**Who needs it and why**
- Painting contractors who run their own machines on building sites and pay for every repair.
- They lack people for overhead work, and want a battery-powered wheeled robot whose arm sprays interior walls and ceilings.

**What it must do**
- Spray latex paint and putty, airless, at up to 250 bar, with at least 50 litres on board.
- Coat walls from the foot up, and ceilings up to 3.3 m high, with the nozzle 300 mm off the surface.
- Sweep a ceiling strip 1.1 m wide without moving its base.
- Carry 6 kg at a tool face to ISO 9409-1-50-4-M6.
- Travel along a wall, and toward or away from it, without turning round.

**Where it must go**
- Doorways 900 mm wide.
- The contractors' vans: rear opening 1840 mm high, loaded by tail lift, at most 650 kg without paint.
- Ramps of 8° and door sills 20 mm high, fully loaded; at least 0.4 m/s on the level.

**Energy**
- 48 V; four hours at a mean 1.15 kW.
- Battery changed on site by two people without lifting gear, at most 20 kg each.

**Surroundings and people**
- Falling paint mist and sanding dust.
- People walk through the same room: it must stop before it reaches them, stop when touched on any side, and have an emergency stop.

**Upkeep**
- Tyres, wheel motors, filters and arm drives changed by the contractor's own mechanics with hand tools.
- Tank and filters washed out daily.

**Numbers**
- 200 a year.
- Works cost at most €45,000.
- Processes and suppliers are open.

The designer's answer:

## What the brief loads

The robot weighs 590 kg and 57 litres of putty add 1000 N, so the floor carries 6.8 kN, or 1.7 kN a wheel. For a 3.3 m ceiling the nozzle must reach 3.0 m. The gun takes 365 mm from flange to tip and the last wrist 89 mm, so the wrist must reach 2546 mm, across a strip 1.1 m wide.

## Reaching the ceiling from a van-sized body

| Question | Chosen | What loses, and why |
|---|---|---|
| Height | 816 mm from shoulder to wrist, on a two-stage lift | A fixed shoulder at 1028 mm needs 1.6 m of links, which nearly doubles the payload's moment. A single-stage lift needs 915 mm of travel. With the same carriage its rails would end at 1834 mm, with no room for a stop or cover under 1840. |
| Steering | Four steered wheels | Two driven wheels and castors must turn beside the wall. The corners sweep 552 mm from the centre against 390, so the robot must first pull away. |
| Uneven floor | Left wheels on a rocker | On a rigid chassis a sill lifts a wheel. If it is a driven one, half the drive is gone. |
| Driven wheels | Two, on a diagonal | Four would add two motors, drives and slip rings, which the ramp doesn't need. |

The lift's stage rises 500 mm. A pinion on it rolls between a fixed rack and one on the carriage, so the arm rises 1000 mm. The shoulder then stands at 2028 mm and the wrist can lean √(816² − 518²) = 630 mm to either side: a strip of 1.26 m. Stretched straight up, the tip reaches 3.30 m.

## Four wheels that stay down

The rocker turns ±4° on a 20 mm pin. A 20 mm sill under one wheel of a 480 mm wheelbase asks 2.4°. Two 125 N/mm die springs, 150 mm from the pin, centre it with 2 × 125 × 150² N mm a radian, or 98 N m a degree. The deck is 40 mm higher on that side to make room.

Each fork hangs on a sealed slewing ring with 110 teeth, turned by a 24-tooth pinion. A milled guard locates both, so one set-up fixes their centre distance. The driven wheel has a cheek on one side only, so wheel and tyre come off sideways after six M8 screws.

## What each axis needs and has

| Axis | Need | Available, rated / peak |
|---|---|---|
| Wheel drive, 2 | 8° ramp: 945 N, plus about 140 N rolling; × 0.095 m / 2 = 52 N m | 85 / 200 N m |
| Steering, 4 | Scrub at rest: 0.8 × 1.7 kN × about 20 mm = 27 N m | 60 / 180 N m |
| Lift | (about 30 kg of stage + 2 × 39 kg of carriage, arm and payload) × 9.81 = 1060 N | 3500 / 4500 N |
| J1 | Vertical on level ground: acceleration and the hose's pull | 120 / 204 N m |
| J2 | Payload at the flange 6 × 9.81 × 0.948 = 56 N m; links about 60 more, to be weighed | 120 / 204 N m |
| J3 | Payload 6 × 9.81 × 0.530 = 31 N m; links about 22 more | 64 / 107 N m |
| J4 to J6 | Payload at the flange, 132 mm from J4: 7.8 N m, plus the wrists; more if its centre lies further out | 14 / 36 N m |

J1 to J3 are rated by their motors: 1.5 N m × 100 × 0.8 = 120 N m in J1 and J2. In the wrists the gear sets the limit. Crossed roller bearings carry the links. At J2's peak the upper arm's slimmest tube, 80 mm outside with a 4.5 mm wall, sees 204 N m / 19,100 mm³ = 11 MPa. On the lift, the idler's bearings set the peak. A ball screw can run back, so its motor has a brake.

## Paint at 250 bar

The tank holds 0.210 × 0.658 × 0.411 m = 57 litres. Its floor falls to a three-way cock, which feeds the pump, drains the tank, or shuts it and drains the strainer. A hand hole behind the side door is for washing.

In the pressure filters 25 N/mm² presses on a 40 mm cap with 31 kN, or 7.9 kN on each of four M8 screws. The relief valve sits ahead of the first pressure element, so a clogged filter can't cut it off from the pump.

## Materials and processes at 200 a year

| Pieces | Material | Process | What it asks of the shape |
|---|---|---|---|
| Deck, sills, rocker, mast | Steel S235 | Laser, saw, bend, weld | Flat plates and tube, with bends in the deck alone; rail seats milled after welding |
| Cabinets, most doors | Steel DC01, 1.9 mm | Laser and bend | Open corners |
| Lower door | Steel DC01 | Punch and bend | One louvre shape, repeated |
| Tank | Stainless 304 | Laser, bend, TIG | Flat side walls |
| Filter bodies | Stainless 304 | Sawn bar, milled | Straight bores |
| Stage, carriage, shelf | Aluminium 6061-T6 plate | Laser, mill | Even thickness |
| Arm links | Aluminium A356 | Sand casting, milling | One core; bearing seats open to the tool |
| Motor cases, shields | Aluminium 6061-T6 | Turning | Round steps |
| Joint caps, 1200 a year | PC-ABS | Injection moulding | Parting line at the slanted rim |
| Lead guides | PA12 | Powder printing | None from a tool |
| Tyres | NBR | Vulcanised on the wheel | Two-part mould |

The cost aim decides against die-cast links, whose tools would be spread over only 200 to 400 castings a year. It also keeps the arm to three joint sizes.

Bought: motors with gearheads, strain wave gears, bearings, rails, ball screw, racks, pump, gun, battery, scanners, drives and locks.

## Battery and people

Four hours at 1.15 kW take 4.6 kWh. With 5 Ah cells the pack would hold 105 Ah, or 5.04 kWh, and fall short once it had aged to less than 91%. Cells of the same size with 5.8 Ah make 120 Ah at 48 V, or 5.76 kWh: 5.0 hours when new, and 4.0 at 80%, with nothing over for cold or cut-off. The pack rolls out 574 mm to a stop, where two handles are clear of the bumper. With its plates it weighs about 32 kg.

Three scanners under the deck close a field round the robot, out of the falling paint. At 0.5 m/s it runs on 0.5 × 0.08 + 0.5² / 2 = 0.17 m, inside a field 0.8 m deep. Someone walking toward it covers another 1.6 × (0.08 + 0.5) = 0.93 m meanwhile, so the field must grow to 1.1 m. Contact strips lie in the bumpers. These have 8.5 mm of travel, enough only from 0.1 m/s, so the robot creeps where a wall leaves no room for the field.

The gun reaches up to 1.2 m past the bumpers. While the arm works, the field outreaches it by what a walker covers until the arm stands, and by his reach: 1.6 × (0.08 + 0.6) + 1.1 = 2.2 m. So it ends 3.4 m past the bumper, or just short of a wall. A doorway in that wall would cut this depth short, and is barred first. All three scanners look out level, 176 to 200 mm up: from 258 mm and tilted 7° down, the front one would see the floor 2.0 m past the bumper.

The bumpers can't feel what the arm touches. A touch that shows in the current of an arm joint or the lift therefore opens the safety relay, which also shuts the gun and stops the pump.

## Cables inside, hose outside

Power and bus climb a cable chain and pass through the hollow joints. The 13 mm paint hose can't pass the wrists' 8 mm tubes. It runs outside, through two clamps on the links, and slides in their eyes. Slip rings feed the driven wheels.

## Building and repairing it

Weld and coat the chassis; fit wheel modules, rocker and scanners; then pump, mast, tank and covers. Control cabinet, arm, hose and battery follow. In each arm joint the output bearing goes in first; gear, motor, brake and board follow from the cap side and come out the same way.

## Check against the brief

| Target | Verdict |
|---|---|
| 3.3 m ceiling, 1.1 m strip | Met: 1.26 m |
| Foot of the wall | To be tested: the arm stays above 280 mm and tilts the gun down |
| 6 kg, ISO tool face | Screws, pilot, dowel and face met: the flange is 76 mm across, where the standard has 63, so its last 7 mm are turned down to that, clear of the socket in its side. With the load centred at the flange, J2 uses about 116 of its rated 120 N m at full stretch; a centre 70 mm further out, or the hose, takes it over. The links must be weighed, and J2 given a stronger motor if they leave no margin |
| 250 bar, paint and putty | To be pressure tested; putty's flow through filters, hose and tip isn't shown, and must be tried |
| 50 litres | Met: 57 |
| Travel without turning round | Met: all wheels steer through 270° |
| 900 mm doorway | Met: 780 over the bumpers |
| 1840 mm van opening | Met with the arm folded: 1753 over the screw heads |
| 650 kg | Met: 590 |
| 8° ramp | Torque met; grip, 0.32 if the two driven wheels carry half the weight, to be tested on dusty floors. Front first, the slope takes load off the driven front right wheel, as the rocker bears none of the shift: work this out from the centre of gravity, and climb rear first if need be |
| 20 mm sill | Rocker and 27 mm under the wheel forks suffice. Climbing isn't shown: an undriven front wheel asks 1.7 kN × 58 / 75 = 1.3 kN, a grip of 0.78 if both front wheels meet the sill at once. A slanted approach or a portable ramp must be worked out |
| 0.4 m/s | Met: 0.5 |
| 48 V, four hours | Met by capacity when new: 5.0. At 80% the sum gives 4.0 without reserve; a measured discharge must set when the pack is replaced |
| Battery, 20 kg each | Met: about 16 |
| Mist and dust | Cabinet and joints are sealed; to be tested. The lift's rails lie open, with wipers on the guide blocks alone, and need a cover worked out |
| Stopping for people | Not met until steps 1 and 2 are done, then to be tested. The body feels a touch only at the bumpers, at deck height. Arm and lift feel one in their currents, but how hard they press before they stop isn't known. Wheels and battery box shade wedges up to 0.35 m deep, so it creeps for its first 0.4 m |
| Emergency stop | Fitted; to be tested |
| Own repairs | Tyres, wheel motors, filters and arm drives: met. A whole front right wheel module needs the pump out first, and a left one the rocker off |
| Daily washing | Hand hole, drain and screwed filter caps; time to be tested |
| €45,000 | Not costed: the parts list must be priced before release. Served by two driven wheels, flat plate and sheet, sand castings and shared joint sizes |

## Next steps

The model that follows doesn't have these limits yet, and they hold up its release.

1. Measure how hard arm and lift press before a touch stops them. Set the currents at which they open the safety relay by it, and cap the arm's speed where the force is still too high.
2. Lengthen the travelling field from 0.8 to at least 1.1 m past the bumper.

design.py (build123d, millimetres) builds the pieces and their assembly, and ends with product, the parts list, where each made piece names the folder of its shop programs. Its other words: bodies: what moves as one, the first standing still; joins: how the copies of a body hold; joints: a tree, each at 0 in the pose drawn; stops: copies that meet at the end of a range; loops: pins that close a linkage; couples: gears, screws, belts and cables; rolls: how it runs on the floor; springs: their two ends; cables: drawn only; order: each copy with the way it comes from, and how far; show: about six seconds of the product at work; along: threaded on before the wire is fixed; carries: the load of its use; yearly: how many are made in a year; spec: the ratings, loads, sizes and flows of such a product; drives: what moves each axis; tools: tool points with their payload. Part 1 of 7:

FILE: design.py
"""Wall and ceiling spraying robot: four steered wheels, a two-stage lift and a six-axis arm with an airless gun."""

import math
from collections import defaultdict
from dataclasses import dataclass
from functools import cache
from itertools import combinations

from build123d import *


X, Y, Z = Vector(1, 0, 0), Vector(0, 1, 0), Vector(0, 0, 1)
PITCH = {2.5: 0.45, 3: 0.5, 4: 0.7, 5: 0.8, 6: 1, 8: 1.25, 10: 1.5, 16: 1.5, 20: 1, 22: 1, 24: 1.5}
CLEAR = {3: 3.4, 4: 4.5, 5: 5.5, 6: 6.6, 8: 9, 10: 11}
CLINCH_HOLE, RIVET_HOLE = {3: 4.2, 4: 5.4}, {4: 6.1, 5: 7.1}  # for clinch nuts in sheet and rivet nuts in tube
SHEET, THICK_SHEET = 1.9, 3.04  # stock gauges
PLATE_5, PLATE_6, PLATE_10, PLATE_13, PLATE_16, PLATE_19 = 4.76, 6.35, 9.53, 12.7, 15.88, 19.05

# Body
HALF, TABLE_Z, TOP_Z = 370, 832, 1750
DECK_HALF, DECK_LOW, DECK_HIGH, RAMP_X, DECK_BEND = 372, 320, 360, (-202, -66), 20
SILL_IN = DECK_HALF - PLATE_13
BEAM_Z, BEAM_X, HIGH_SILL_Z = 272, 125, 308
TAB_Z, TAB_FROM, ARCH_X = 274, 285, (-135, -106)
CORNER_LEG, CORNER_HIGH, CORNER_WALL, CORNER_SINK, CORNER_SCREWS = 114.3, 28, 9.525, 6.2, (287, 347)
BUMPER, CONTACT_STRIP, STRIP_SHORT, EDGE_LEAD = 18, (12, 8), 16, (-163, 296)
DECK_WINDOW, EARTH_SCREW = 140, (175, -130)
BATTERY_X, BATTERY_Z, BATTERY_MOUTH, PACK_BACK = (-65, 80), 70, -352, 328  # the mouth lies so far back that the handle stays behind the bumper's travel
BATTERY_MID = sum(BATTERY_X) / 2
BATTERY_SCREWS = [(BATTERY_MID + dx, z) for dx in (-60, 60) for z in (108, 237)]
BATTERY_LOCK, LATCH_D, LATCH_TIP, LATCH_FREE, LATCH_STROKE = (-14, -250), 8, 259.5, 8.5, 15
LATCH_SLOT, LATCH_LEAD = (18, 10), 2  # with its lead-in, the slot takes the pin 5 off across the bay and 3 off along it
ROLLER_D, ROLLER_WIDE, ROLLER_STUD, ROLLER_THREAD = 16, 11, 16, 8  # KR16: only the outer half of its stud is threaded
ROLLER_OUT, ROLLER_BLOCK, ROLLER_Y, ROLLER_SEAT, ROLLER_SPACER, ROLLER_PLAY = 38, 20, (BATTERY_MOUTH + 16, 352), (6.1, 9), 4, 2.5
PACK_HALF, PACK_TOP, TAIL_HALF, TONGUE_WIDE, TONGUE_TOP = 67, 267.5, 49, 16, 272
GRIP_Y, GRIP, GRIP_D, GRIP_WELL = (-132, 103), (124, 48), 16, 20  # two folding handles, one each side of the pack's centre of gravity
TAIL_SCREWS = [(BATTERY_MID + dx, z) for dx in (-22, 22) for z in (105, 252)]
STRAP_SCREW = (BATTERY_MID, 90)
HANDLE_Z = (133, 217)
SOCKET_Z = 230
SOCKET_SCREWS = [(BATTERY_MID + dx, SOCKET_Z) for dx in (-30, 30)]
BATTERY_POLES = [((BATTERY_MID + dx, SOCKET_Z), d) for dx, d in ((-18, 8), (0, 5), (18, 8))]  # plus, signals and minus

# Three scanners hang head down under the deck, out of the falling spray, and their fields close round the robot at shin height
FLOOR_SCANNER, FLOOR_SCANNER_HIGH, FLOOR_SCANNER_PITCH = (56, 54, 48), (5, 30, 52), 44  # foot, body and head, and where each ends; it scans 10 short of its end
FRONT_SCANNER = (-95, -328, 242)  # sees the front at 200, level, so that the floor doesn't end the arm's deep field
REAR_SCANNER, HANGER_SCREWS, KEY_HOLE = (334, 338, 218), [(350, 328), (350, 348)], 9.5  # sees the back and the right side, at 176
ARM_SCANNER, ARM_SCANNER_DROP = (-308, -58), 30  # under the rocker: sees the arm's side at 200, below all that the arm does
SCANNER_RISER, SCANNER_EXIT, SCANNER_HOLE = (-30, -200), (-200, 297), 14  # where the front and arm scanners' leads pass the deck and the battery's wall

# Rocker over the left wheels
PIVOT_Z, PIVOT_D, ROCK = 255, 20, 4
LUG_X = (-SILL_IN, -218)
WAIST_X, WAIST_Y = (-341, -220.5), 95
ROCKER_X, ROCKER_Y = (-355, -135), 352
BUSH_D, BUSH_LONG, BUSH_FLANGE = 23, 25, 2
BUFFER_D, BUFFER_HIGH = 40, 36
ROCKER_BUFFERS = [(-245, y) for y in (-331, 331)]
ROCKER_SPRINGS, SPRING_D, SPRING_WIRE, SPRING_COILS = [(-305, y) for y in (-150, 150)], 48, (11, 5.3), 6  # ISO 10243, 50 x 76
SEAT_D, SEAT_STUB = 24, 12

# Wheel module: its origin is on the floor, on the steering axis; the drive motor lies on +x
WHEEL_X, WHEEL_Y, WHEEL_D, WHEEL_WIDE, RIM_D = 245, 240, 190, 60, 150
AXLE_Z = WHEEL_D / 2
GUARD_D, GUARD_Z, GUARD_ROOF, LOBE_D = 236, 228, 262, 84
MODULE, RING_TEETH, PINION_TEETH, BACKLASH = 2, 110, 24, 0.15
STEER_R = MODULE * (RING_TEETH + PINION_TEETH) / 2
RING_Z, RING_WIDE, RING_RACE, RING_BORE = 238, 22, 140, 60
SEAT_PCD, FORK_PCD, STEER_PCD, STEER_PILOT, STEER_SHAFT = 110, 168, 70, 56, 14
DISC_D, FORK_GAP, CHEEK_R, BRIDGE = 190, 66.675, 68, (38.1, 25.4)
DISC_Z = RING_Z - PLATE_13
CHEEK_OUT, DRIVE_OUT = FORK_GAP / 2 + PLATE_10, FORK_GAP / 2 + PLATE_19
CHEEK_SCREWS = [(s * y, DISC_Z - BRIDGE[1] / 2) for s in (-1, 1) for y in (39, 57)]
CHEEK_SLOTS, CHEEK_SLOT_Z = (-27, 27), 145
HUB_D, HUB_PCD, WEB_PCD, WEB_PILOT, WEB_X = 100, 114, 76, 56, (-22, -12)
KEYWAY = (5, STEER_SHAFT / 2 + 2.3)  # DIN 6885, width and reach from the axis
STUB_SEAT = 25
RING_SPIGOT, FORK_DOWELS, GUARD_SCREWS = 3, (90, 270), (90, 270)
DOWEL_HOLE, DOWEL_SLOT = 6.03, (8, 6.06)  # the hole places the fork; the slot clocks it, whatever the dowels' distance is off by
SLIP_D, SLIP_Z, SLIP_FLANGE, SLIP_PCD, SLIP_ANGLES = 55, (240, 312), (80, 4), 70, (90, 210, 330)  # slip ring
SLIP_SHAFT, SLIP_FLATS, HUB_CABLE_Z = 24, 20, 210
# All four are steered, and two on a diagonal are driven. Place, direction of the steering motor and of the axle, steering range
MODULES = {"front left": ((-WHEEL_X, -WHEEL_Y), 135, 0, (-135, 135)), "rear left": ((-WHEEL_X, WHEEL_Y), 225, 180, (-270, 0)),
           "front right": ((WHEEL_X, -WHEEL_Y), 225, 0, (-90, 180)), "rear right": ((WHEEL_X, WHEEL_Y), 135, 0, (-135, 135))}
DRIVEN, TOP_SPEED = ("rear left", "front right"), 500  # mm a second

# Lower cabinet
POST, RAIL_HIGH, TUBE_WALL = 28.575, 19.05, 2.4
LOWER_X, UPPER_X, UPPER_BACK = -58, -72, -110
FRAME_TOP, FRAME_OUT = TABLE_Z - SHEET, HALF - SHEET
POST_X = (LOWER_X + POST / 2, FRAME_OUT - POST / 2)
POST_Y = (-HALF + POST / 2, UPPER_BACK - POST / 2, FRAME_OUT - POST / 2)
POST_HOLE_Y = 5.7
LOWER_HINGES, UPPER_HINGES, HINGE_SCREW = (362, 767), (1140, 1650), 20
PANEL_SCREW_Z = (LOWER_HINGES[0] + HINGE_SCREW, 565, LOWER_HINGES[1] - HINGE_SCREW)
REAR_SCREW_Z, WALL_SCREW_Z = (430, 720), (500, 700)
RAIL_SCREW_X = (0, 125)
CABLE_WINDOW, RISER_Y = (-29, 176, -176, -142), (-154, -168)  # thick cables in one row, thin ones in the other
MAST_WINDOW, BUSH_HOLE = (178, 338), 16

# Doors
DOOR_DEEP, DOOR_GAP, HINGE_INSET = 15, 4, 8
LOWER_DOOR = (-26, 335.5, 324, 807.5)
UPPER_DOOR, DOOR_NOTCH = (-50.5, 348.2, 859, 1729), (154, 1056)
SIDE_DOOR, SIDE_HINGES = (-329, 329, 395, 782), (460, 730)
LOUVRE, LOUVRE_X, LOUVRE_Z, LOUVRE_PITCH, LOUVRE_COUNT = (36, 9, 4), 75, 368, (50, 15.8), (5, 24)
LOCKS = {"lower": (19, 567), "upper": (-8, 1280), "side": (-286, 565)}
LOCK_PIVOT, LOCK_SCREW, CAM_LONG, LOCK_HOLE, KEYHOLE = 28, 54, 58, 22.5, 14
RECESS, RECESS_DEEP = (31, 291, 1504, 1584), 15
BUTTON_X, BUTTON_Z, BUTTON_HOLE = (77, 132, 187, 245), 1544, 22.5
LIGHT_BAR = (85, 210, 1671, 1686)

# Low housing
SHOULDER_R, OPENING_X, OPENING_Y = 28, -338, 228
CHAIN_SLOT = (-112, 342)
LAMP, LAMP_SIZE, LAMP_DEEP = (-215, 713), 124, 15
FOOT_FLANGE, HOUSING_SCREWS = 26, [(-356, y) for y in (-310, 0, 310)]

# Upper cabinet
LIP, TOP_LIP, BOTTOM_LIP, STILE = 17.8, 17, 23, (15.875, 22.225)
SLOT_X, SLOT_Z, SLOT_BACK = 192, (880, 938), -130
COVER_X, COVER_Z = 158, (856, 1052)
COVER_SCREWS = [(173, 872), (173, 938), (173, 1012), (205, 1038), (348, 1038)]
SCANNER, SCANNER_D = (255, -295), 66
SCANNER_SCREWS = [(SCANNER[0] + d, SCANNER[1]) for d in (-22, 22)]
ISOLATOR, ISOLATOR_SIZE = (-297, 1587), (104, 90)
VENT, VENT_SIZE, FAN_PITCH = (-292, 987), 86, 71.5
OUTLET_VENT = (-230, 1650)  # in the right wall
SEAL_WIDE, SEAL_PRESS, WEEP = 14, 0.4, 4  # the door's seal, how far it is drawn into the rebate, and the slot that drains the gutter before it
SEAL_WINDOW, SEAL_NOTCH = (-22, 304, 883, 1708), (132, 1076)  # the rebate's opening: the seal passes outside the lock and inside the hinges
RESCUE_X, RESCUE_Z = (245, 290, 335), 1000  # key switch, arm release and lift release, in the back wall
BACKPLATE, STANDOFF = (-42, 338, 1080, 1704), 12
BACKPLATE_Y = UPPER_BACK - STANDOFF - PLATE_6
BACKPLATE_SCREWS = [(x, z) for x in (20, 240) for z in (1194, 1550)] + [(x, 1693) for x in (-10, 290)]
# units on the backplate: width, height and depth, the middle of each, and columns and rows of sockets
DRIVE_CASE = (54, 150, 110)
UNITS = {"Computer": ((180, 110, 60), [(70, 1630)], (4, 1)), "Arm controller": ((140, 110, 110), [(250, 1630)], (4, 2)),
         "Steering drive": (DRIVE_CASE, [(-6, 1430), (54, 1430)], (2, 4)), "Wheel drive": (DRIVE_CASE, [(114, 1430), (174, 1430)], (2, 3)),
         "Lift drive": (DRIVE_CASE, [(234, 1430)], (2, 4)), "Pump drive": (DRIVE_CASE, [(294, 1430)], (2, 3)),
         "Converter": ((70, 80, 100), [(-5, 1262)], (3, 2)), "Safety relay": ((90, 80, 110), [(82, 1262)], (5, 4)),
         "IO module": ((110, 80, 60), [(190, 1262)], (5, 3)), "Router": ((80, 80, 40), [(292, 1262)], (3, 2)),
         "Fuse holder": ((36, 60, 40), [(0, 1130)], (1, 2)), "Control fuse": ((18, 60, 60), [(120, 1130)], (1, 2)),
         "Release fuse": ((18, 60, 60), [(29, 1130)], (1, 2)), "Wrist fuse": ((18, 60, 60), [(212, 1130)], (1, 2)),
         "Contactor": ((60, 60, 72), [(70, 1130), (170, 1130)], (2, 2)), "Terminal block": ((110, 60, 45), [(280, 1130)], (5, 2))}
EAR, SOCKET_DEEP = 8, 8

# Lift
STROKE = 500
FOOT, FOOT_TOP = (-56, 155, -106, 274), DECK_LOW + PLATE_16
FOOT_SCREWS = [(-35, -80), (-35, 130), (135, -80), (135, 30), (135, 140), (135, 250)]
STAGE_BUFFER = (-32, 25)
GUIDE_HIGH, RAIL_WIDE, RAIL_TALL, RAIL_PITCH, BLOCK, BLOCK_HOLES = 30, 20, 17.5, 60, (44, 77.5), (32, 36)  # size 20 profile rail
STAGE_X, STAGE_Y, STAGE_Z = -41, (-100, 152), (FOOT_TOP + BUFFER_HIGH, TOP_Z - SHEET)
MAST_X = STAGE_X + PLATE_19 + GUIDE_HIGH
COLUMN, COLUMN_WALL, RAIL_SKIM, MAST_TOP = (101.6, 50.8), 6.35, 0.8, 1710
MAST_RAIL_Y, MAST_RAIL_Z, MAST_RAIL_HOLES, STAGE_BLOCK_Z = (-74, 124), 400, 22, (450, 1040)
STAGE_RAIL_Y, STAGE_RAIL_Z, STAGE_RAIL_HOLES, CARRIAGE_BLOCK_Z = (-84, 134), 660, 18, (700, 880)
SIDE_COLUMN_X, SIDE_COLUMN_Y, SIDE_COLUMN = -55, 188, (101.6, 76.2)
WEB_Y = (MAST_RAIL_Y[0] + COLUMN[1] / 2, MAST_RAIL_Y[1] - COLUMN[1] / 2)
SCREW_AT, SCREW_D, SCREW_LEAD, JOURNAL_D = (55, 25), 25, 10, 20
WEB_FACE, WEB_Z = 85, (620, 1400)
SKIM, PILLOW_SEAT, SEAT_CORNER, MOTOR_SEAT = 1.5, (100, 47), 10, 100  # the seats of screw, motor and rack are milled after welding, from the rails' faces
LOW_BEARING_Z, HIGH_BEARING_Z, PILLOW_HIGH, PILLOW_PITCH = 655, 1295, 35, 70
NUT_Z, NUT_D, NUT_LONG, NUT_PCD, NUT_BLOCK = 727, 40, 58, 51, (63.5, 50.8)
LIFT_PILOT, LIFT_PCD, COUPLING_Z, COUPLING_BORE = 60, 100, (1348, 1396), 16
IDLER_TEETH, IDLER_Z, RACK_Y, RACK, RACK_LONG = 22, 895, 162, 20, 550
CARRIAGE_X, CARRIAGE_Y, CARRIAGE_Z = STAGE_X - GUIDE_HIGH, (-108, 184), (660, 926)
CARRIAGE_FACE = CARRIAGE_X - PLATE_16
IDLER_X = CARRIAGE_X + RACK - MODULE + MODULE * IDLER_TEETH / 2
FIXED_RACK_X = 2 * IDLER_X - CARRIAGE_X
MOVING_RACK_Y, MOVING_RACK_Z, FIXED_RACK_Z = RACK_Y + RACK / 2 - 1, IDLER_Z + 25, IDLER_Z - 25
MOVING_RACK_SCREWS, FIXED_RACK_SCREWS = (395, 540, 680, 810, 900), (900, 1060, 1220, 1380)
COVER_Y, COVER_FACE, STAGE_COVER_Z, STAGE_COVER_SCREWS = (-58, 108), STAGE_X - 15 - SHEET, (560, 1684), (600, 1120, 1640)
CAP, CAP_Z, CAP_SCREW_Y = (-66, 172, -104, 276), 1686, (-50, 25, 100)
SHROUD_X, SHROUD_SCREW_Y, SHROUD_SCREW_Z = (-60, 182), (-60, 120, 240), (1000, 1680)
CHAIN_X, CHAIN_Y, CHAIN_THICK, CHAIN_PITCH, CHAIN_BEND = -60, (279, 335), 30, 56, 36
CHAIN_LINKS, CHAIN_LOOP, CHAIN_START, CHAIN_BRACKET_Z = 22, range(3, 8), 1434, (700, 1185)  # the pins in the loop are counted from the fixed end
LIMIT_Z, LIMIT_EXIT, OVERRUN = (1506, 475), 375, 10
FLAG_Y, FLAG_Z = (186, 262), (LIMIT_Z[1] - OVERRUN, LIMIT_Z[0] - 2 * STROKE + OVERRUN)  # covers each switch 10 before the stop, 3 from its face
LEG_Y, LEG_Z = 140, MOVING_RACK_Z - RACK_LONG + 2
SHELF_Z, SHELF_X, SHELF_Y = 926, -390, 95
SHELF_SCREW_X, GUSSET_SCREW_Z = (-310, -220, -130), (725, 800, 890)
GUSSET_EYE = (-352, 897)
SHELF_PLUG, SHELF_PLUG_D = (-160, 0), 70
ARM_FEED, FEED_Z = ((9, 5.5), (4.5, 13.5)), 669  # supply and bus cable: diameter, and distance from the face that they are clamped to
FEED_CLAMPS, CLAMP_TAB, CONNECTOR, CONNECTOR_PITCH = (((60, FEED_Z), 0), ((0, 850), -90)), 13, (64, 40, 18), 76
HOSE_CLAMPS, HOSE_CLAMP_PITCH, HOSE_OFF, HOSE_BEND = [(134, 800), (134, 915)], 28, 16, 60  # on the carriage; the free hose's least radius

# Paint circuit
TANK_X, TANK_Y, TANK_FLOOR, TANK_RIM = (-334, -120), 331, (394, 370), 795  # the floor falls to the outlet; the full tank's wall has room to bulge toward the side door and its lock
TANK_MID = sum(TANK_X) / 2
CRADLE_X, CRADLE_Y, CRADLE_TOP, TANK_SCREW_X = (-290, -108), TANK_Y + 21, 386, (-265, -142)
LID, GASKET, GASKET_GAP = (190, 440), 3, 2.4  # the gasket as cut, and as squeezed
LID_SCREWS = [(TANK_MID + s * 83, y) for s in (-1, 1) for y in (-208, -104, 0, 104, 208)]
FILLER, FILLER_D, LEVEL_SENSOR = (-200, 155), 76.2, (TANK_MID, -270)
TANK_OUTLET, TANK_RETURN = (298, 391), (-190, 760)
OUTLET_D, OUTLET_PILOT, OUTLET_LONG, OUTLET_THREAD = 31, 27, 11, 24  # the welded socket that the cock screws into, M24 x 1.5
COCK_X, COCK_BODY, COCK_BORE, COCK_BALL, COCK_BOSS = -86, 44, 20, 34, 30
DRAIN_D, DRAIN_LONG, DRAIN_HOLE = 24, 130, 30
HATCH, HATCH_D, HATCH_BORE, HATCH_NECK = (0, 620), 152.4, 144, 14
SUCTION_HOSE, TAIL_BORE, TAIL_COLLAR, TAIL_LONG = (25, 32), 21, 32, 40  # wide enough for the pump to draw putty
PORT, PORT_DEEP, SPOT_FACE = 16, 13, 28  # M16 x 1.5 ports; their seals bear on spot faces
PUMP_FEET = [(x, y) for x in (45, 315) for y in (-320, -180)]
PUMP_PORTS = [(245, 410), (245, 510)]
STAND_X, STAND_Y, STAND_TOP, STAND_SCREWS = (172, 362), 60, 690, [(195, 95), (340, 95)]
FILTER_D, CHAMBER_D, CHAMBER_DEEP, FILTER_PCD, FILTER_CAP = 76.2, 40, 110, 58, 16
CAP_GROOVE, BACK_UP = (CHAMBER_D - 4.8, -10.4, -5), 1.3  # for an O-ring and its back-up ring
FILTER_LONG = {"suction": 190, "column": 190, "block": 130}
FILTER_WIDE = {"column": 76.2, "block": 101.6}
FILTER_AT = {"suction": PUMP_PORTS[0], "column": (212, 520), "block": (308, 580)}


@dataclass(frozen=True)
class Joint:
    """One size of arm joint. z runs along its axis from the face of the link that it turns, x toward its own link. All but d."""
    size: int  # of the strain wave gear
    d: float  # outside
    side: float  # where the link leaves it
    long: float  # to the top of the cap
    cap: float  # the cap's height
    ring_d: float  # output bearing and circular spline
    ring_pcd: float
    ring_screw: int
    cup_d: float  # flexspline
    cup_pcd: float
    cup_screw: int
    bore: float
    inner_top: float  # heights: inner ring, outer ring, bulkhead, circular spline
    outer_top: float
    spline_z: float
    case_z: float
    flange: float  # thickness of the case's floor under its screws
    stator_d: float
    stator_z: tuple
    rotor_d: tuple  # bore and outside
    bearing: tuple  # bore, outside, width, and the inner ring's outside
    shaft_bore: float
    tube: tuple
    brake: tuple  # outside, pillar circle, height
    board: tuple  # outside and hole
    encoder_d: float  # both encoder rings
    pole: float  # width of a pole on their outer track
    terminal_pcd: float
    minus: tuple  # the minus terminal's angle on that circle, and its own turn

    wall = 4.5
    ring_holes = property(lambda j: polar(j.ring_pcd, 12 if j.size > 14 else 6))
    cup_holes = property(lambda j: polar(j.cup_pcd, 8 if j.size > 14 else 6))
    case_d = property(lambda j: j.stator_d + 12)
    shield_pcd = property(lambda j: j.stator_d + 6)
    cap_pcd = property(lambda j: j.stator_d + 4)
    shield_z = property(lambda j: j.stator_z[1] + 2)
    case_top = property(lambda j: j.shield_z + 2)
    brake_z = property(lambda j: j.shield_z + j.bearing[2] + 2)
    brake_top = property(lambda j: j.brake_z + j.brake[2])
    board_z = property(lambda j: j.brake_top + PILLAR)
    rim = property(lambda j: j.long - j.cap)
    hub_d = property(lambda j: j.bearing[0] - 1)
    hub_top = property(lambda j: j.case_z + 2.2)  # the shaft's step lies just inside the front bearing, so that the wave generator lands on the ring
    flats = property(lambda j: j.hub_d - 1)  # across the two that drive the wave generator and the brake disc
    shaft_flats = property(lambda j: j.flats - FLAT_PLAY)
    ring_seat = property(lambda j: j.flats - 0.2)  # the shaft's round end, for the motor's encoder ring
    dowel = property(lambda j: (j.cup_screw - 1, 4 * j.cup_screw + 4))  # two of them back the screws that pass the gear's torque to the link
    dowel_holes = property(lambda j: polar(j.cup_pcd, (0, 180)))
    track = property(lambda j: 2 * POLE_PAIRS * j.pole / math.pi - TRACK_PITCH)  # the circle of the encoder chips, midway between a ring's two tracks
    terminals = property(lambda j: polar(j.terminal_pcd, (0, j.minus[0])))
    terminal_places = property(lambda j: [Pos(*at) * Rot(0, 0, turn) for at, turn in zip(j.terminals, (0, j.minus[1]))])
    bus_sockets = property(lambda j: polar(j.board[0] - 12, BUS_ANGLES))
    board_top = property(lambda j: j.board_z + BOARD)
    stator_screws = property(lambda j: polar(j.stator_d - 7, STATOR_ANGLES))
    eye = property(lambda j: {25: 13, 20: 10, 14: 7}[j.size])  # the bore in which the leads are held at both ends of the cable tube
    phase_d = property(lambda j: 2.1 if j.size > 14 else 1.3)  # the motor's leads: 1.5 and 0.35 mm2
    motor_plug = property(lambda j: (5.2, 13.5, 16) if j.size > 14 else (4, 9, 12))
    lead_r = property(lambda j: j.board[0] / 2 + 1.5)  # they rise outside brake and board
    notch = property(lambda j: (j.lead_r - 4, 12 if j.size > 14 else 9))  # where the shield's notch for them begins, and its width


J25 = Joint(25, 116, 69, 141, 12, 85, 75, 4, 62, 42, 6, 28, 16, 26, 36, 46, 5, 85, (57, 85), (34, 52), (25, 37, 7, 28.8), 20, (18, 15), (64, 56, 14), (66, 20), 34, 1.5, 53, (-35, 0))
J20 = Joint(20, 98, 59, 121, 10, 70, 62, 3, 50, 34, 5, 22, 14, 22, 31, 39, 4, 72, (50, 72), (27, 42), (20, 32, 7, 23.8), 16, (14, 11), (64, 56, 11), (66, 20), 34, 1.5, 53, (-35, 0))
J14 = Joint(14, 78, 49, 100, 8, 53, 46, 3, 34, 23, 4, 15, 11, 18, 24, 30, 3, 55, (38, 55), (20, 32), (15, 24, 5, 17.9), 11.5, (10, 8), (47, 40, 9), (50, 12), 29, 1.28, 39, (-40, -40))
SEAM, SLANT, PILLAR, BOARD, CUP_FLOOR, SPIGOT, RATIO = 4, 12, 6, 1.6, 3, 4, 100
FLAT_PLAY = 0.16  # the round hubs centre wave generator and brake disc, and the flats only turn them
DOWEL_PLAY = 0.06  # round the dowels in bearing and flexspline, which the cable tube centres: as much as the holes' distance scatters
SHIELD_ANGLES, CAP_ANGLES, PILLAR_ANGLES = (45, 135, 225, 315), (75, 180, 285), (30, 150, 270)
STATOR_ANGLES, GUIDE_ANGLES = (0, 120, 240), (30, 270)
MOTOR_LEAD, BRAKE_LEAD, BRAKE_PLUG, NOTCH_R = 205, 303, (4, 5.6, 11), 3.5  # where the leads rise to their plugs
SPRING_ROOM, GUIDE_Z, GUIDE_THICK = 1, 5.8, 2.4  # the wave spring as fitted; the lead guide's underside above the board, and its thickness
TERMINAL_PINS, BUS_ANGLES, LUG_HIGH, ENCODER_SEAT = 5.87, (58, 84), 7.5, 2.5
POLE_PAIRS, TRACK_PITCH = 32, 3.6  # nonius rings for iC-MU chips: the inner track has one pair less
MOTOR_PADS = [(-11.6, 20.1), (-17.1, -21.1), (-20.6, -6.6)]  # where the large board takes its motor's wires
SMALL_MOTOR_PADS = [(-11, 14), (-15.5, -6), (-6, -15.5)]
BRAKE_PADS, SMALL_BRAKE_PADS = [(12, -25.5), (12, -21.3)], [(7, -19.5), (11.2, -19.5)]
J1_X, BASE_D, BASE_FLANGE, BASE_PCD, BASE_HIGH = -314, 150, 14, 132, 33
SHOULDER_OUT, UPPER_ARM, FOREARM, ELBOW_OUT, FLANGE_LONG = 66, 418, 398, 52, 40
UPPER_ROWS = [(0, 54), (60, 53), (120, 47), (185, 40), (235, 40), (300, 43), (360, 46), (UPPER_ARM, 46)]  # along the link, radius
FORE_ROWS = [(0, 36.5), (45, 36.5), (105, 34.5), (170, 31.5), (216, 31.5), (280, 35), (FOREARM - ELBOW_OUT, 39)]
UPPER_CLAMP, FORE_CLAMP, CLAMP_WIDE, CLAMP_WALL, HOSE_D = (210, 80), (193, 63), 36, 5, 13
EYE_HOLE = 20  # passes the hose's end nut once the slit bush is out
CLAMP_SLOT, CLAMP_SLOT_Z, CLAMP_SLOT_ANGLES, CLAMP_SLOT_FLOOR = 7, (11, 25), (20, 55), 14
TOOL_D, TOOL_PCD, TOOL_PILOT, TOOL_DOWEL, TOOL_FACE = 76, 50, 31.5, 6, (63, 7)  # ISO 9409-1-50-4-M6; the face's diameter, and how far back the flange is turned down to it
PILOT_DEEP, TOOL_PORT_Z, TOOL_SPOT, TOOL_LEAD = 7, -21, (21, 2), (11, 18)  # the sealed tool socket in the flange's side, its spot face and the leads' way
ADAPTER_LONG, ADAPTER_BORE, PLUG_LONG, PLUG_COLLAR, PLUG_SCREW, GUN_PCD = 113, 66, 24, 10, 98, 32
GUN_TIP = 365


# ---------------------------------------------------------------- features that many pieces share

def front(y):
    """A sketch plane whose coordinates are x and z; it extrudes toward -y."""
    return Plane((0, y, 0), X, -Y)


def side(x):
    """A sketch plane whose coordinates are y and z; it extrudes toward +x."""
    return Plane((x, 0, 0), Y, X)


def level(z):
    return Plane.XY.offset(z)


def polar(pcd, angles, at=(0, 0)):
    """Points on a pitch circle; a number of holes starts half a step from +x."""
    angles = [360 * (k + 0.5) / angles for k in range(angles)] if isinstance(angles, int) else angles
    return [(at[0] + pcd / 2 * math.cos(math.radians(a)), at[1] + pcd / 2 * math.sin(math.radians(a))) for a in angles]


def grid(at, across, along):
    return [(at[0] + a * across / 2, at[1] + b * along / 2) for a in (-1, 1) for b in (-1, 1)]


def corners(u0, u1, v0, v1, r=0):
    return [(u0, v0, r), (u1, v0, r), (u1, v1, r), (u0, v1, r)]


def centred(at, size, r):
    return corners(at[0] - size[0] / 2, at[0] + size[0] / 2, at[1] - size[1] / 2, at[1] + size[1] / 2, r)


def outline(points):
    """A face through points (u, v) or (u, v, corner radius)."""
    with BuildSketch() as sketch:
        Polygon(*[p[:2] for p in points], align=None)
        for u, v, r in (p for p in points if len(p) > 2 and p[2]):
            fillet(sketch.vertices().sort_by_distance((u, v, 0))[0], r)
    return sketch.sketch


def prism(plane, points, depth, mode=Mode.ADD):
    extrude(plane * outline(points), depth, dir=plane.z_dir, mode=mode)


def block(x0, x1, y0, y1, z0, z1, mode=Mode.ADD):
    with Locations(((x0 + x1) / 2, (y0 + y1) / 2, (z0 + z1) / 2)):
        Box(abs(x1 - x0), abs(y1 - y0), abs(z1 - z0), mode=mode)


def rounds(plane, points, d, depth, mode=Mode.ADD):
    """Cylinders that stand on a plane; a negative depth goes behind it."""
    with Locations(*[plane * Pos(u, v, depth / 2) for u, v in points]):
        Cylinder(d / 2, abs(depth), mode=mode)


def holes(plane, points, d, depth):
    rounds(plane, points, d, depth, Mode.SUBTRACT)


def tapped(plane, points, d, depth):
    """Blind threads, drilled three pitches deeper than they are tapped."""
    holes(plane, points, d, depth)
    holes(plane, points, round(d - PITCH[d] + 0.01, 1), depth + math.copysign(3 * PITCH[d], depth))


def countersunk(plane, points, d, depth):
    """Clearance holes for ISO 10642 screws whose heads lie in the plane."""
    holes(plane, points, CLEAR[d], depth)
    sink = 1.12 * d - CLEAR[d] / 2
    radii = (1.12 * d, CLEAR[d] / 2)[::1 if depth > 0 else -1]
    with Locations(*[plane * Pos(u, v, math.copysign(sink / 2, depth)) for u, v in points]):
        Cone(*radii, sink, mode=Mode.SUBTRACT)


def turned(points, plane=Plane.XY, mode=Mode.ADD):
    """A solid of revolution about the plane's normal, from points (diameter, height), (diameter, height, chamfer) or (diameter, height, 0, radius)."""
    spots, ring = [Vector(p[0] / 2, p[1]) for p in points], []
    for k, p in enumerate(points):
        ways = [(spots[(k + step) % len(spots)] - spots[k]).normalized() for step in (-1, 1)]
        ring += [(spot.X, spot.Y, *p[3:]) for spot in ([spots[k] + way * p[2] for way in ways] if len(p) == 3 else [spots[k]])]
    revolve(plane * (Plane.XZ * outline(ring)), Axis(plane.origin, plane.z_dir), mode=mode)


def sleeve(bore, outside, z0, z1, edge=0.3):
    return [(bore, z0, edge), (outside, z0, edge), (outside, z1, edge), (bore, z1, edge)]


def sheet_faces(points, t, r):
    """The two faces of a bent sheet, as lines with radii: the one through the points, and the one t to its left."""
    spots = [Vector(*p[:2]) for p in points]
    lefts = [Z.cross((b - a).normalized()) for a, b in zip(spots, spots[1:])]
    near, far = [], []
    for k, spot in enumerate(spots):
        a, b = lefts[max(k - 1, 0)], lefts[min(k, len(lefts) - 1)]
        inside = points[k][2] if len(points[k]) > 2 else r
        radii = (0, 0) if k in (0, len(spots) - 1) else (inside + t, inside) if a.cross(b).Z > 0 else (inside, inside + t)
        other = spot + (a + b) * (t / (1 + a.dot(b)))
        near.append((spot.X, spot.Y, radii[0]))
        far.append((other.X, other.Y, radii[1]))
    return near, far


def folded(plane, points, t, width, r=None):
    """A strip of sheet bent through the points; its thickness lies to their left."""
    near, far = sheet_faces(points, t, r or t)
    prism(plane, near + far[::-1], width)


def flange(a, b, out, up, high, t=SHEET):
    """An edge turned up by a right angle. a to b is its outer corner line, out points away from the plate."""
    a, b = Vector(a), Vector(b)
    plane = Plane(a, out, out.cross(up))
    folded(plane, [(-2 * t - 0.5, 0), (0, 0), (0, high)], t, (b - a).dot(plane.z_dir))


def pan(plane, points, flanges, high, t=SHEET):
    """A plate on a plane with flanges turned up along its normal: (from, to), anticlockwise round its outside."""
    prism(plane, points, t)
    for a, b in flanges:
        a, b = plane.from_local_coords(a), plane.from_local_coords(b)
        flange(a, b, (b - a).cross(plane.z_dir).normalized(), plane.z_dir, high, t)


def tray(plane, u0, u1, v0, v1, high, t=SHEET):
    """A pan with all four edges turned up, and open corners."""
    bend, stop = 2 * t, 2 * t + 0.5
    pan(plane, corners(u0 + bend, u1 - bend, v0 + bend, v1 - bend),
        [((u0 + stop, v0), (u1 - stop, v0)), ((u1, v0 + stop), (u1, v1 - stop)), ((u1 - stop, v1), (u0 + stop, v1)), ((u0, v1 - stop), (u0, v0 + stop))], high, t)


def box_section(plane, wide, high, wall, long):
    prism(plane, corners(-wide / 2, wide / 2, -high / 2, high / 2, 1.5 * wall), long)
    prism(plane, corners(wall - wide / 2, wide / 2 - wall, wall - high / 2, high / 2 - wall, 0.5 * wall), long, Mode.SUBTRACT)


def gear(plane, teeth, wide):
    """An involute spur gear of 20 degrees, with a tooth on +x."""
    pitch = MODULE * teeth / 2
    base, tip, root = pitch * math.cos(math.radians(20)), pitch + MODULE, pitch - 1.25 * MODULE
    involute = lambda r: math.tan(math.acos(min(base / r, 1))) - math.acos(min(base / r, 1))
    half = lambda r: (math.pi * MODULE / 2 - BACKLASH) / (2 * pitch) + involute(pitch) - involute(r)
    at = lambda r, a: (r * math.cos(a), r * math.sin(a))
    step, radii, edges = 2 * math.pi / teeth, (root, pitch, tip), []
    for k in range(teeth):
        rise, fall = ([at(r, k * step + s * half(r)) for r in radii] for s in (-1, 1))
        edges += [Edge.make_three_point_arc(*rise), Edge.make_line(rise[2], fall[2]), Edge.make_three_point_arc(*fall[::-1]), Edge.make_line(fall[0], at(root, (k + 1) * step - half(root)))]
    extrude(plane * Face(Wire(edges)), wide, dir=plane.z_dir)


def thread_list(plane, points, d, depth, male=False):
    """The threads of a bought unit, as the product lists them."""
    return [{"male": male, "d": d, "pitch": PITCH[d], "from": list(plane.from_local_coords((u, v, 0))), "to": list(plane.from_local_coords((u, v, depth)))} for u, v in points]


def cut_threads(threads):
    for thread in threads:
        a, b = Vector(thread["from"]), Vector(thread["to"])
        holes(Plane(a, z_dir=b - a), [(0, 0)], thread["d"], (b - a).length)


MIDDLE = [(0, 0)]


# ---------------------------------------------------------------- standard parts

@cache
def make_screw(standard, d, long):
    head, high, key = {"ISO4762": ({3: 5.5, 4: 7, 5: 8.5, 6: 10, 8: 13, 10: 16}[d], d, {3: 2.5, 4: 3, 5: 4, 6: 5, 8: 6, 10: 8}[d]),
                       "ISO7380": (1.9 * d if d < 6 else 1.75 * d, 0.55 * d, {3: 2, 4: 2.5, 5: 3, 6: 4, 8: 5, 10: 6}[d]),
                       "ISO10642": (2.24 * d, 0, {3: 2, 4: 2.5, 5: 3, 6: 4, 8: 5, 10: 6}[d])}[standard]
    crown = {"ISO4762": [(d, 0), (head, 0), (head, high, 0.1 * d)], "ISO7380": [(d, 0), (head, 0), (head, 0.15 * high), (0.75 * head, 0.7 * high), (0.45 * head, high)],
             "ISO10642": [(d, -0.62 * d), (head, 0)]}[standard]
    with BuildPart() as screw:
        turned([(0, -long), (d, -long, 0.1 * d), *crown, (0, high)])
        prism(level(high), polar(key / math.cos(math.pi / 6), 6), -0.4 * d, Mode.SUBTRACT)
    return screw.part


@cache
def make_ring(bore, outside, high):
    """A bearing's ring, a seal, a spacer or any other plain bought ring."""
    with BuildPart() as ring:
        turned(sleeve(bore, outside, 0, high, 0.2))
    return ring.part


@cache
def make_circlip(bore, outside, thick):
    """Drawn of one width and without its lugs"""
    with BuildPart() as clip:
        rounds(level(0), MIDDLE, outside, thick)
        holes(level(0), MIDDLE, bore, thick)
        block(0, outside, -bore / 8, bore / 8, 0, thick, Mode.SUBTRACT)
    return clip.part


@cache
def make_dowel(d, long):
    with BuildPart() as dowel:
        turned([(0, 0), (d, 0, 0.1 * d), (d, long, 0.1 * d), (0, long)])
    return dowel.part


@cache
def make_buffer():
    with BuildPart() as buffer:
        turned([(0, -9), (8, -9, 0.8), (8, 0), (BUFFER_D, 0), (BUFFER_D, BUFFER_HIGH, 1), (8, BUFFER_HIGH), (8, BUFFER_HIGH - 14), (0, BUFFER_HIGH - 14)])
    return buffer.part


@cache
def make_cable_bush(hole):
    bore, long = (hole - 3.3, 6) if hole > 10 else (hole - 2.1, 7)
    with BuildPart() as bush:
        turned([(bore, 1.5, 0.3), (hole + 3, 1.5, 0.5), (hole + 3, 0), (hole + 0.08, 0), (hole + 0.08, -long, 0.5), (bore, -long, 0.3)])
    return bush.part


@cache
def make_liner(bore, hole, long):
    """A flanged nylon bush in which a loom twists or a hose slides."""
    with BuildPart() as bush:
        turned([(bore, 1, 0.4), (hole + 3, 1, 0.3), (hole + 3, 0), (hole + 0.08, 0), (hole + 0.08, -long, 0.2), (bore, -long, 0.2)])
    return bush.part


@cache
def make_clinch_nut(d):
    body, high = {3: (6.3, 1.5), 4: (7.9, 2)}[d]
    with BuildPart() as nut:
        turned([(d, -0.9), (CLINCH_HOLE[d], -0.9), (CLINCH_HOLE[d], 0), (body, 0), (body, high), (d, high)])
    return nut.part


@cache
def make_rivet_nut(d):
    """z = 0 is the tube's face; the flush head and the bulge behind the wall are left out"""
    with BuildPart() as nut:
        turned(sleeve(d, RIVET_HOLE[d] + 0.02, -2 * d - 2, 0, 0.2))
    return nut.part


@cache
def make_hex_nut(d, across, high):
    with BuildPart() as nut:
        prism(level(0), polar(across / math.cos(math.pi / 6), 6), high)
        holes(level(0), MIDDLE, d, high)
    return nut.part


# ---------------------------------------------------------------- chassis

DECK_TOP = [(DECK_HALF, DECK_LOW), (RAMP_X[1], DECK_LOW), (RAMP_X[0], DECK_HIGH), (-DECK_HALF, DECK_HIGH)]
DECK_UPPER, DECK_UNDER = sheet_faces(DECK_TOP, PLATE_10, DECK_BEND)
RAMP_ANGLE = math.degrees(math.atan2(DECK_HIGH - DECK_LOW, RAMP_X[1] - RAMP_X[0]))
LOW_UNDER, HIGH_UNDER = DECK_LOW - PLATE_10, DECK_HIGH - PLATE_10
BEAM_TOP = BEAM_Z + PLATE_19
SEAT_SCREWS = polar(SEAT_PCD, 8)
BATTERY_RISER, STEER_RISER = (16, RISER_Y[0]), (96, RISER_Y[0])
STEER_PLUG, STEER_LOOP = (STEER_R - 15, 38, 100), 80


def steer_lead(name):
    """The plug of a steering motor that faces the robot's middle, and the point where its cable turns up."""
    at, clock = MODULES[name][:2]
    x, y, z = STEER_PLUG
    return [(Pos(*at) * Rot(0, 0, clock) * Pos(x, math.copysign(out, at[1]), z)).position for out in (y, STEER_LOOP)]


ROCKER_CABLES = [(round(p.X), round(p.Y)) for p in (steer_lead(name)[1] for name in ("front left", "rear left"))]
HIGH_BUSHES, LOW_BUSHES = (ROCKER_CABLES, 44), ([STEER_RISER, BATTERY_RISER], 34)  # where cables pass the deck


def corner_z(x):
    """The middle of the corner blocks on that side."""
    return (DECK_LOW if x > 0 else DECK_HIGH) - BUMPER - 2 - CORNER_HIGH / 2


def floor_scanner_screws(at=(0, 0)):
    return grid(at, FLOOR_SCANNER_PITCH, FLOOR_SCANNER_PITCH)


@cache
def make_deck():
    with BuildPart() as deck:
        folded(front(DECK_HALF), DECK_TOP, PLATE_10, 2 * DECK_HALF, DECK_BEND)
        low, high = level(DECK_LOW), level(DECK_HIGH)
        for plane, points, d in ((low, [(WHEEL_X, s * WHEEL_Y) for s in (-1, 1)], DECK_WINDOW), (high, *HIGH_BUSHES), (low, *LOW_BUSHES), (high, ROCKER_SPRINGS, SEAT_STUB),
                                 (low, FOOT_SCREWS + PUMP_FEET + STAND_SCREWS, 8), (high, HOUSING_SCREWS, 5), (low, [EARTH_SCREW], 5), (low, [BATTERY_LOCK], 16),
                                 (low, [SCANNER_RISER], SCANNER_HOLE)):
            holes(plane, points, d, -PLATE_10)
        ramp = Plane(Pos(RAMP_X[1], 0, DECK_LOW) * Rot(0, RAMP_ANGLE, 0))
        along = (COCK_X - RAMP_X[1] + PLATE_10 / 2 * ramp.z_dir.X) / ramp.x_dir.X
        holes(ramp, [(along, TANK_OUTLET[0])], DRAIN_HOLE, -PLATE_10)
    return deck.part


@cache
def make_end_sill():
    with BuildPart() as sill:
        prism(front(0), [*DECK_UNDER, (-DECK_HALF, TAB_Z), (-TAB_FROM, TAB_Z, 8), (-TAB_FROM, HIGH_SILL_Z, 4), (ARCH_X[0] + 14, HIGH_SILL_Z, 12), (ARCH_X[1], BEAM_Z, 8), (DECK_HALF, BEAM_Z)], PLATE_13)
        prism(front(0), centred((BATTERY_LOCK[0], BEAM_Z), (TONGUE_WIDE + 8, 2 * (TONGUE_TOP + ROLLER_PLAY + 1.5 - BEAM_Z)), 1), PLATE_13, Mode.SUBTRACT)  # the battery's keyway
        holes(front(0), [(s * x, corner_z(s)) for s in (-1, 1) for x in CORNER_SCREWS], 6, PLATE_13)
    return sill.part


@cache
def make_left_sill():
    with BuildPart() as sill:
        half = [(SILL_IN, HIGH_UNDER), (SILL_IN, TAB_Z), (TAB_FROM, TAB_Z, 8), (TAB_FROM, HIGH_SILL_Z, 4)]
        prism(side(0), half + [(-p[0], *p[1:]) for p in half[::-1]], PLATE_13)
        holes(side(0), [(s * y, corner_z(-1)) for s in (-1, 1) for y in CORNER_SCREWS], 6, PLATE_13)
    return sill.part


@cache
def make_right_sill():
    with BuildPart() as sill:
        prism(side(0), corners(-SILL_IN, SILL_IN, BEAM_Z, LOW_UNDER), PLATE_13)
        holes(side(0), [(s * y, corner_z(1)) for s in (-1, 1) for y in CORNER_SCREWS], 6, PLATE_13)
        holes(side(0), [EDGE_LEAD], CLEAR[5], PLATE_13)
    return sill.part


def wheel_seats(x):
    for y in (-WHEEL_Y, WHEEL_Y):
        holes(level(BEAM_Z), [(x, y)], RING_BORE, PLATE_19)
        holes(level(BEAM_Z), polar(SEAT_PCD, 8, (x, y)), CLEAR[8], PLATE_19)
        if (x, y) in (MODULES[name][0] for name in DRIVEN):
            holes(level(BEAM_Z), polar(SLIP_PCD, SLIP_ANGLES, (x, y)), 4, PLATE_19)


@cache
def make_wheel_beam():
    with BuildPart() as beam:
        prism(level(BEAM_Z), corners(BEAM_X, SILL_IN, -SILL_IN, SILL_IN), PLATE_19)
        wheel_seats(WHEEL_X)
        holes(level(BEAM_Z), HANGER_SCREWS, 5, PLATE_19)
        holes(level(BEAM_Z), [REAR_SCANNER[:2]], SCANNER_HOLE, PLATE_19)
    return beam.part


@cache
def make_pivot_lug():
    with BuildPart() as lug:
        half = [(85, HIGH_UNDER), (85, 270, 10), (38, PIVOT_Z - 23, 15)]
        prism(side(0), half + [(-p[0], *p[1:]) for p in half[::-1]], PLATE_16)
        holes(side(0), [(0, PIVOT_Z)], PIVOT_D, PLATE_16)
        holes(level(PIVOT_Z), [(PLATE_16 / 2, 0)], 8, -23)
    return lug.part

@cache
def make_rocker():
    with BuildPart() as rocker:
        half = [(WAIST_X[0], WAIST_Y, 6), (ROCKER_X[0], WAIST_Y + 14, 6), (ROCKER_X[0], ROCKER_Y, 10), (ROCKER_X[1], ROCKER_Y, 10), (ROCKER_X[1], WAIST_Y + 40, 20), (WAIST_X[1], WAIST_Y, 10)]
        prism(level(BEAM_Z), half + [(x, -y, r) for x, y, r in half[::-1]], PLATE_19)
        wheel_seats(-WHEEL_X)
        holes(level(BEAM_Z), ROCKER_CABLES, BUSH_HOLE, PLATE_19)
        holes(level(BEAM_Z), ROCKER_BUFFERS, 8, PLATE_19)
        holes(level(BEAM_Z), ROCKER_SPRINGS, SEAT_STUB, PLATE_19)
        holes(level(BEAM_Z), floor_scanner_screws(ARM_SCANNER), 4, PLATE_19)
    return rocker.part


@cache
def make_rocker_boss():
    with BuildPart() as boss:
        prism(side(WAIST_X[0]), corners(-25.4, 25.4, BEAM_Z - 34.925, BEAM_Z), WAIST_X[1] - WAIST_X[0])
        holes(side(WAIST_X[0]), [(0, PIVOT_Z)], BUSH_D, WAIST_X[1] - WAIST_X[0])
    return boss.part


@cache
def make_rocker_spring():
    """A die spring with ground ends, as fitted: 16.6 shorter than free, so each presses with 2070 N, and with 760 to 3380 N over the rocker's range."""
    long, r = HIGH_UNDER - BEAM_TOP, (SPRING_D - SPRING_WIRE[0]) / 2
    with BuildPart() as spring:
        with BuildLine() as coil:
            Helix(long / SPRING_COILS, long, r)
        sweep(Plane.XZ * outline(centred((r, 0), SPRING_WIRE, 0)), coil.line, is_frenet=True)
        split(bisect_by=level(0), keep=Keep.TOP)
        split(bisect_by=level(long), keep=Keep.BOTTOM)
    return spring.part


@cache
def make_spring_seat():
    with BuildPart() as seat:
        turned([(0, -8), (SEAT_STUB + 0.04, -8, 0.5), (SEAT_STUB + 0.04, 0), (SEAT_D, 0), (SEAT_D, 14, 2), (0, 14)])
    return seat.part


@cache
def make_bush():
    with BuildPart() as bush:
        turned([(PIVOT_D, BUSH_FLANGE, 0.3), (30, BUSH_FLANGE), (30, 0), (BUSH_D + 0.03, 0), (BUSH_D + 0.03, -BUSH_LONG, 0.4), (PIVOT_D, -BUSH_LONG, 0.3)])
    return bush.part


PIN_LONG = LUG_X[1] + PLATE_16 - LUG_X[0]


@cache
def make_pivot_pin():
    with BuildPart() as pin:
        turned([(0, 0), (PIVOT_D - 0.04, 0, 1), (PIVOT_D - 0.04, PIN_LONG, 1), (0, PIN_LONG)])
    return pin.part


@cache
def make_set_screw(d, long):
    with BuildPart() as screw:
        turned([(0, -long), (d, -long, 0.1 * d), (d, 0), (0, 0)])
        prism(level(0), polar(d / 2 / math.cos(math.pi / 6), 6), -0.45 * d, Mode.SUBTRACT)
    return screw.part


@cache
def make_corner_block():
    """A length of angle; its outer corner is the z axis. It leaves the bumper 8.5 of travel."""
    leg, wall = CORNER_LEG, CORNER_WALL
    with BuildPart() as corner:
        prism(level(-CORNER_HIGH / 2), [(0, 0), (leg, 0), (leg, wall), (wall, wall), (wall, leg), (0, leg)], CORNER_HIGH)
        points = [(DECK_HALF + wall - x, 0) for x in CORNER_SCREWS]
        for plane, way in ((front(0), -1), (side(0), 1)):
            holes(plane, points, CLEAR[6], way * wall)
            holes(plane, points, 10.5, way * CORNER_SINK)
    return corner.part


@cache
def make_floor_scanner():
    """z runs from its foot to its head; its lead leaves through the foot."""
    (foot, body, head), (foot_top, body_top, top) = FLOOR_SCANNER, FLOOR_SCANNER_HIGH
    with BuildPart() as scanner:
        prism(level(0), centred((0, 0), (foot, foot), 5), foot_top)
        turned([(0, 0), (body, 0), (body, body_top, 1), (head, body_top), (head - 2, top, 2), (0, top)])
        holes(level(0), floor_scanner_screws(), CLEAR[4], foot_top)
    return scanner.part


@cache
def make_scanner_pad():
    """Welded to the battery's wall, lower than the front sill."""
    half, wall = FLOOR_SCANNER[0] / 2, BATTERY_X[0] - FRONT_SCANNER[0]
    with BuildPart() as pad:
        prism(level(0), [(-half, -half, 4), (wall, -half), (wall, half), (-half, half, 4)], PLATE_6)
        holes(level(0), floor_scanner_screws(), 4, PLATE_6)
        holes(level(0), MIDDLE, SCANNER_HOLE, PLATE_6)
    return pad.part


@cache
def make_scanner_hanger():
    """Holds the rear scanner under the steering guard. A key reaches its screws through its lower flange."""
    (x, y, z), wide = REAR_SCANNER, FLOOR_SCANNER[0]
    with BuildPart() as hanger:
        folded(front(y + wide / 2), [(x - wide / 2, z), (DECK_HALF, z), (DECK_HALF, BEAM_Z), (HANGER_SCREWS[0][0] - 7, BEAM_Z)], PLATE_5, wide)
        holes(level(z), floor_scanner_screws((x, y)), 4, PLATE_5)
        holes(level(z), [(x, y)], SCANNER_HOLE, PLATE_5)
        holes(level(z), HANGER_SCREWS, KEY_HOLE, PLATE_5)
        holes(level(BEAM_Z), HANGER_SCREWS, CLEAR[5], -PLATE_5)
    return hanger.part


BUMPER_SECTION = [(-BUMPER / 2, -BUMPER / 2), (BUMPER / 2, -BUMPER / 2, 5), (BUMPER / 2, BUMPER / 2, 5), (-BUMPER / 2, BUMPER / 2)]
BUMPER_HOLLOW = corners(-6, 6, -6, 6, 2)
BUMPER_MID = DECK_HALF + BUMPER / 2
BUMPER_LINE = [Vector(-BUMPER_MID, DECK_HIGH - BUMPER / 2), *(Vector(*p[:2]) for p in sheet_faces(DECK_TOP, BUMPER / 2, 0)[1][2:0:-1]), Vector(BUMPER_MID, DECK_LOW - BUMPER / 2)]
BUMPER_RUNS = [(b - a).length for a, b in zip(BUMPER_LINE, BUMPER_LINE[1:])]
# length along the middle, then mitre and bevel at the start and at the end
BUMPERS = {"side": (2 * BUMPER_MID, (-45, 0), (45, 0)), "high": (BUMPER_RUNS[0], (-45, 0), (0, RAMP_ANGLE / 2)),
           "ramp": (BUMPER_RUNS[1], (0, -RAMP_ANGLE / 2), (0, -RAMP_ANGLE / 2)), "low": (BUMPER_RUNS[2], (0, RAMP_ANGLE / 2), (45, 0))}


def bumper_cuts(which, front_side):
    """The strips on the button side are the mirror images of those at the back."""
    long, start, end = BUMPERS[which]
    return long, *[(mitre, -bevel if front_side else bevel) for mitre, bevel in (start, end)]


@cache
def make_bumper(which, front_side=False):
    """A hollow rubber strip along x, bonded by its -y face."""
    long, start, end = bumper_cuts(which, front_side)
    with BuildPart() as strip:
        prism(side(-BUMPER), BUMPER_SECTION, long + 2 * BUMPER)
        prism(side(-BUMPER), BUMPER_HOLLOW, long + 2 * BUMPER, Mode.SUBTRACT)
        for x, (mitre, bevel), keep in ((0, start, Keep.TOP), (long, end, Keep.BOTTOM)):
            split(bisect_by=Plane((x, 0, 0), z_dir=(1, -math.tan(math.radians(mitre)), -math.tan(math.radians(bevel)))), keep=keep)
        if which == "side":
            holes(level(0), [(BUMPER_MID - EDGE_LEAD[0], 1)], CLEAR[4], -BUMPER)
    return strip.part


@cache
def make_contact_strip(which):
    """Closes its contact when the bumper is pressed."""
    with BuildPart() as strip:
        prism(side(STRIP_SHORT), centred((0, 0), CONTACT_STRIP, 1), BUMPERS[which][0] - 2 * STRIP_SHORT)
    return strip.part


BATTERY_FLOOR = BATTERY_Z + THICK_SHEET
ROLLER_Z, BATTERY_LONG = BATTERY_FLOOR - PLATE_13 / 2, PACK_BACK - BATTERY_MOUTH
PACK_UNDER, TAIL_ROLLER_Z = ROLLER_Z + ROLLER_D / 2, (BATTERY_FLOOR + ROLLER_D / 2, BEAM_Z - ROLLER_PLAY - ROLLER_D / 2)
BATTERY_THREADS = thread_list(front(BATTERY_MOUTH), BATTERY_SCREWS, 4, -12) + thread_list(front(PACK_BACK), TAIL_SCREWS, 5, 12)
SOCKET_THREADS = thread_list(front(DECK_HALF), SOCKET_SCREWS, 5, 12)
HANDLE_THREADS = thread_list(level(0), [(0, s * (HANDLE_Z[1] - HANDLE_Z[0]) / 2) for s in (-1, 1)], 4, 10)


@cache
def make_battery_box():
    """Floor and right wall; the left wall is welded on, since the brake can't close so deep a channel."""
    with BuildPart() as box:
        folded(front(DECK_HALF), [(BATTERY_X[0], BATTERY_Z), (BATTERY_X[1], BATTERY_Z), (BATTERY_X[1], LOW_UNDER)], THICK_SHEET, DECK_HALF - BATTERY_MOUTH)
        block(-HALF, HALF, SILL_IN, DECK_HALF, BEAM_Z, LOW_UNDER, Mode.SUBTRACT)
        prism(level(BATTERY_Z), centred((BATTERY_MID, ROLLER_Y[0]), (2 * (ROLLER_OUT + ROLLER_BLOCK + 1), PLATE_19), 1), THICK_SHEET, Mode.SUBTRACT)
    return box.part


@cache
def make_battery_wall():
    with BuildPart() as wall:
        prism(side(BATTERY_X[0]), [(DECK_HALF, BATTERY_FLOOR), (DECK_HALF, BEAM_Z), (SILL_IN, BEAM_Z), (SILL_IN, LOW_UNDER), (BATTERY_MOUTH, LOW_UNDER), (BATTERY_MOUTH, BATTERY_FLOOR)], THICK_SHEET)
        holes(side(BATTERY_X[0]), [SCANNER_EXIT], SCANNER_HOLE, THICK_SHEET)
    return wall.part


@cache
def make_battery_end(is_front):
    with BuildPart() as plate:
        prism(front(0), corners(*BATTERY_X, BATTERY_Z, BEAM_Z + (-ROLLER_PLAY if is_front else 3), 3), THICK_SHEET)
        holes(front(0), BATTERY_SCREWS if is_front else SOCKET_SCREWS, CLEAR[4 if is_front else 5], THICK_SHEET)
        if is_front:
            holes(front(0), [(BATTERY_MID, z) for z in HANDLE_Z], CLEAR[4], THICK_SHEET)
        else:
            holes(front(0), [STRAP_SCREW], CLINCH_HOLE[4], THICK_SHEET)
    return plate.part


@cache
def make_roller_block():
    """Lies flush in the floor at the box's mouth, so that the tail's rollers run over it. The stud's plain half has its seat ahead of the thread."""
    with BuildPart() as bar:
        prism(side(0), centred((0, 0), (PLATE_19, PLATE_13), 0), ROLLER_BLOCK)
        holes(side(0), MIDDLE, 6, ROLLER_BLOCK)
        holes(side(0), MIDDLE, *ROLLER_SEAT)
    return bar.part


@cache
def make_battery_guide():
    """The tail's upper rollers bear on it once the pack is half out."""
    with BuildPart() as guide:
        prism(front(SILL_IN), corners(0, PLATE_19, BEAM_Z, BEAM_Z + PLATE_13), 2 * SILL_IN)
    return guide.part


@cache
def make_roller_stud():
    with BuildPart() as stud:
        turned([(0, -ROLLER_STUD), (6, -ROLLER_STUD, 0.6), (6, 0), (12, 0), (12, 0.55), (10, 0.55), (10, ROLLER_WIDE + 0.65), (12, ROLLER_WIDE + 0.65), (12, ROLLER_WIDE + 1.2), (0, ROLLER_WIDE + 1.2)])
        prism(level(ROLLER_WIDE + 1.2), polar(4 / math.cos(math.pi / 6), 6), -3, Mode.SUBTRACT)
    return stud.part


GRIP_Z = PACK_TOP - GRIP_WELL / 2 - 1
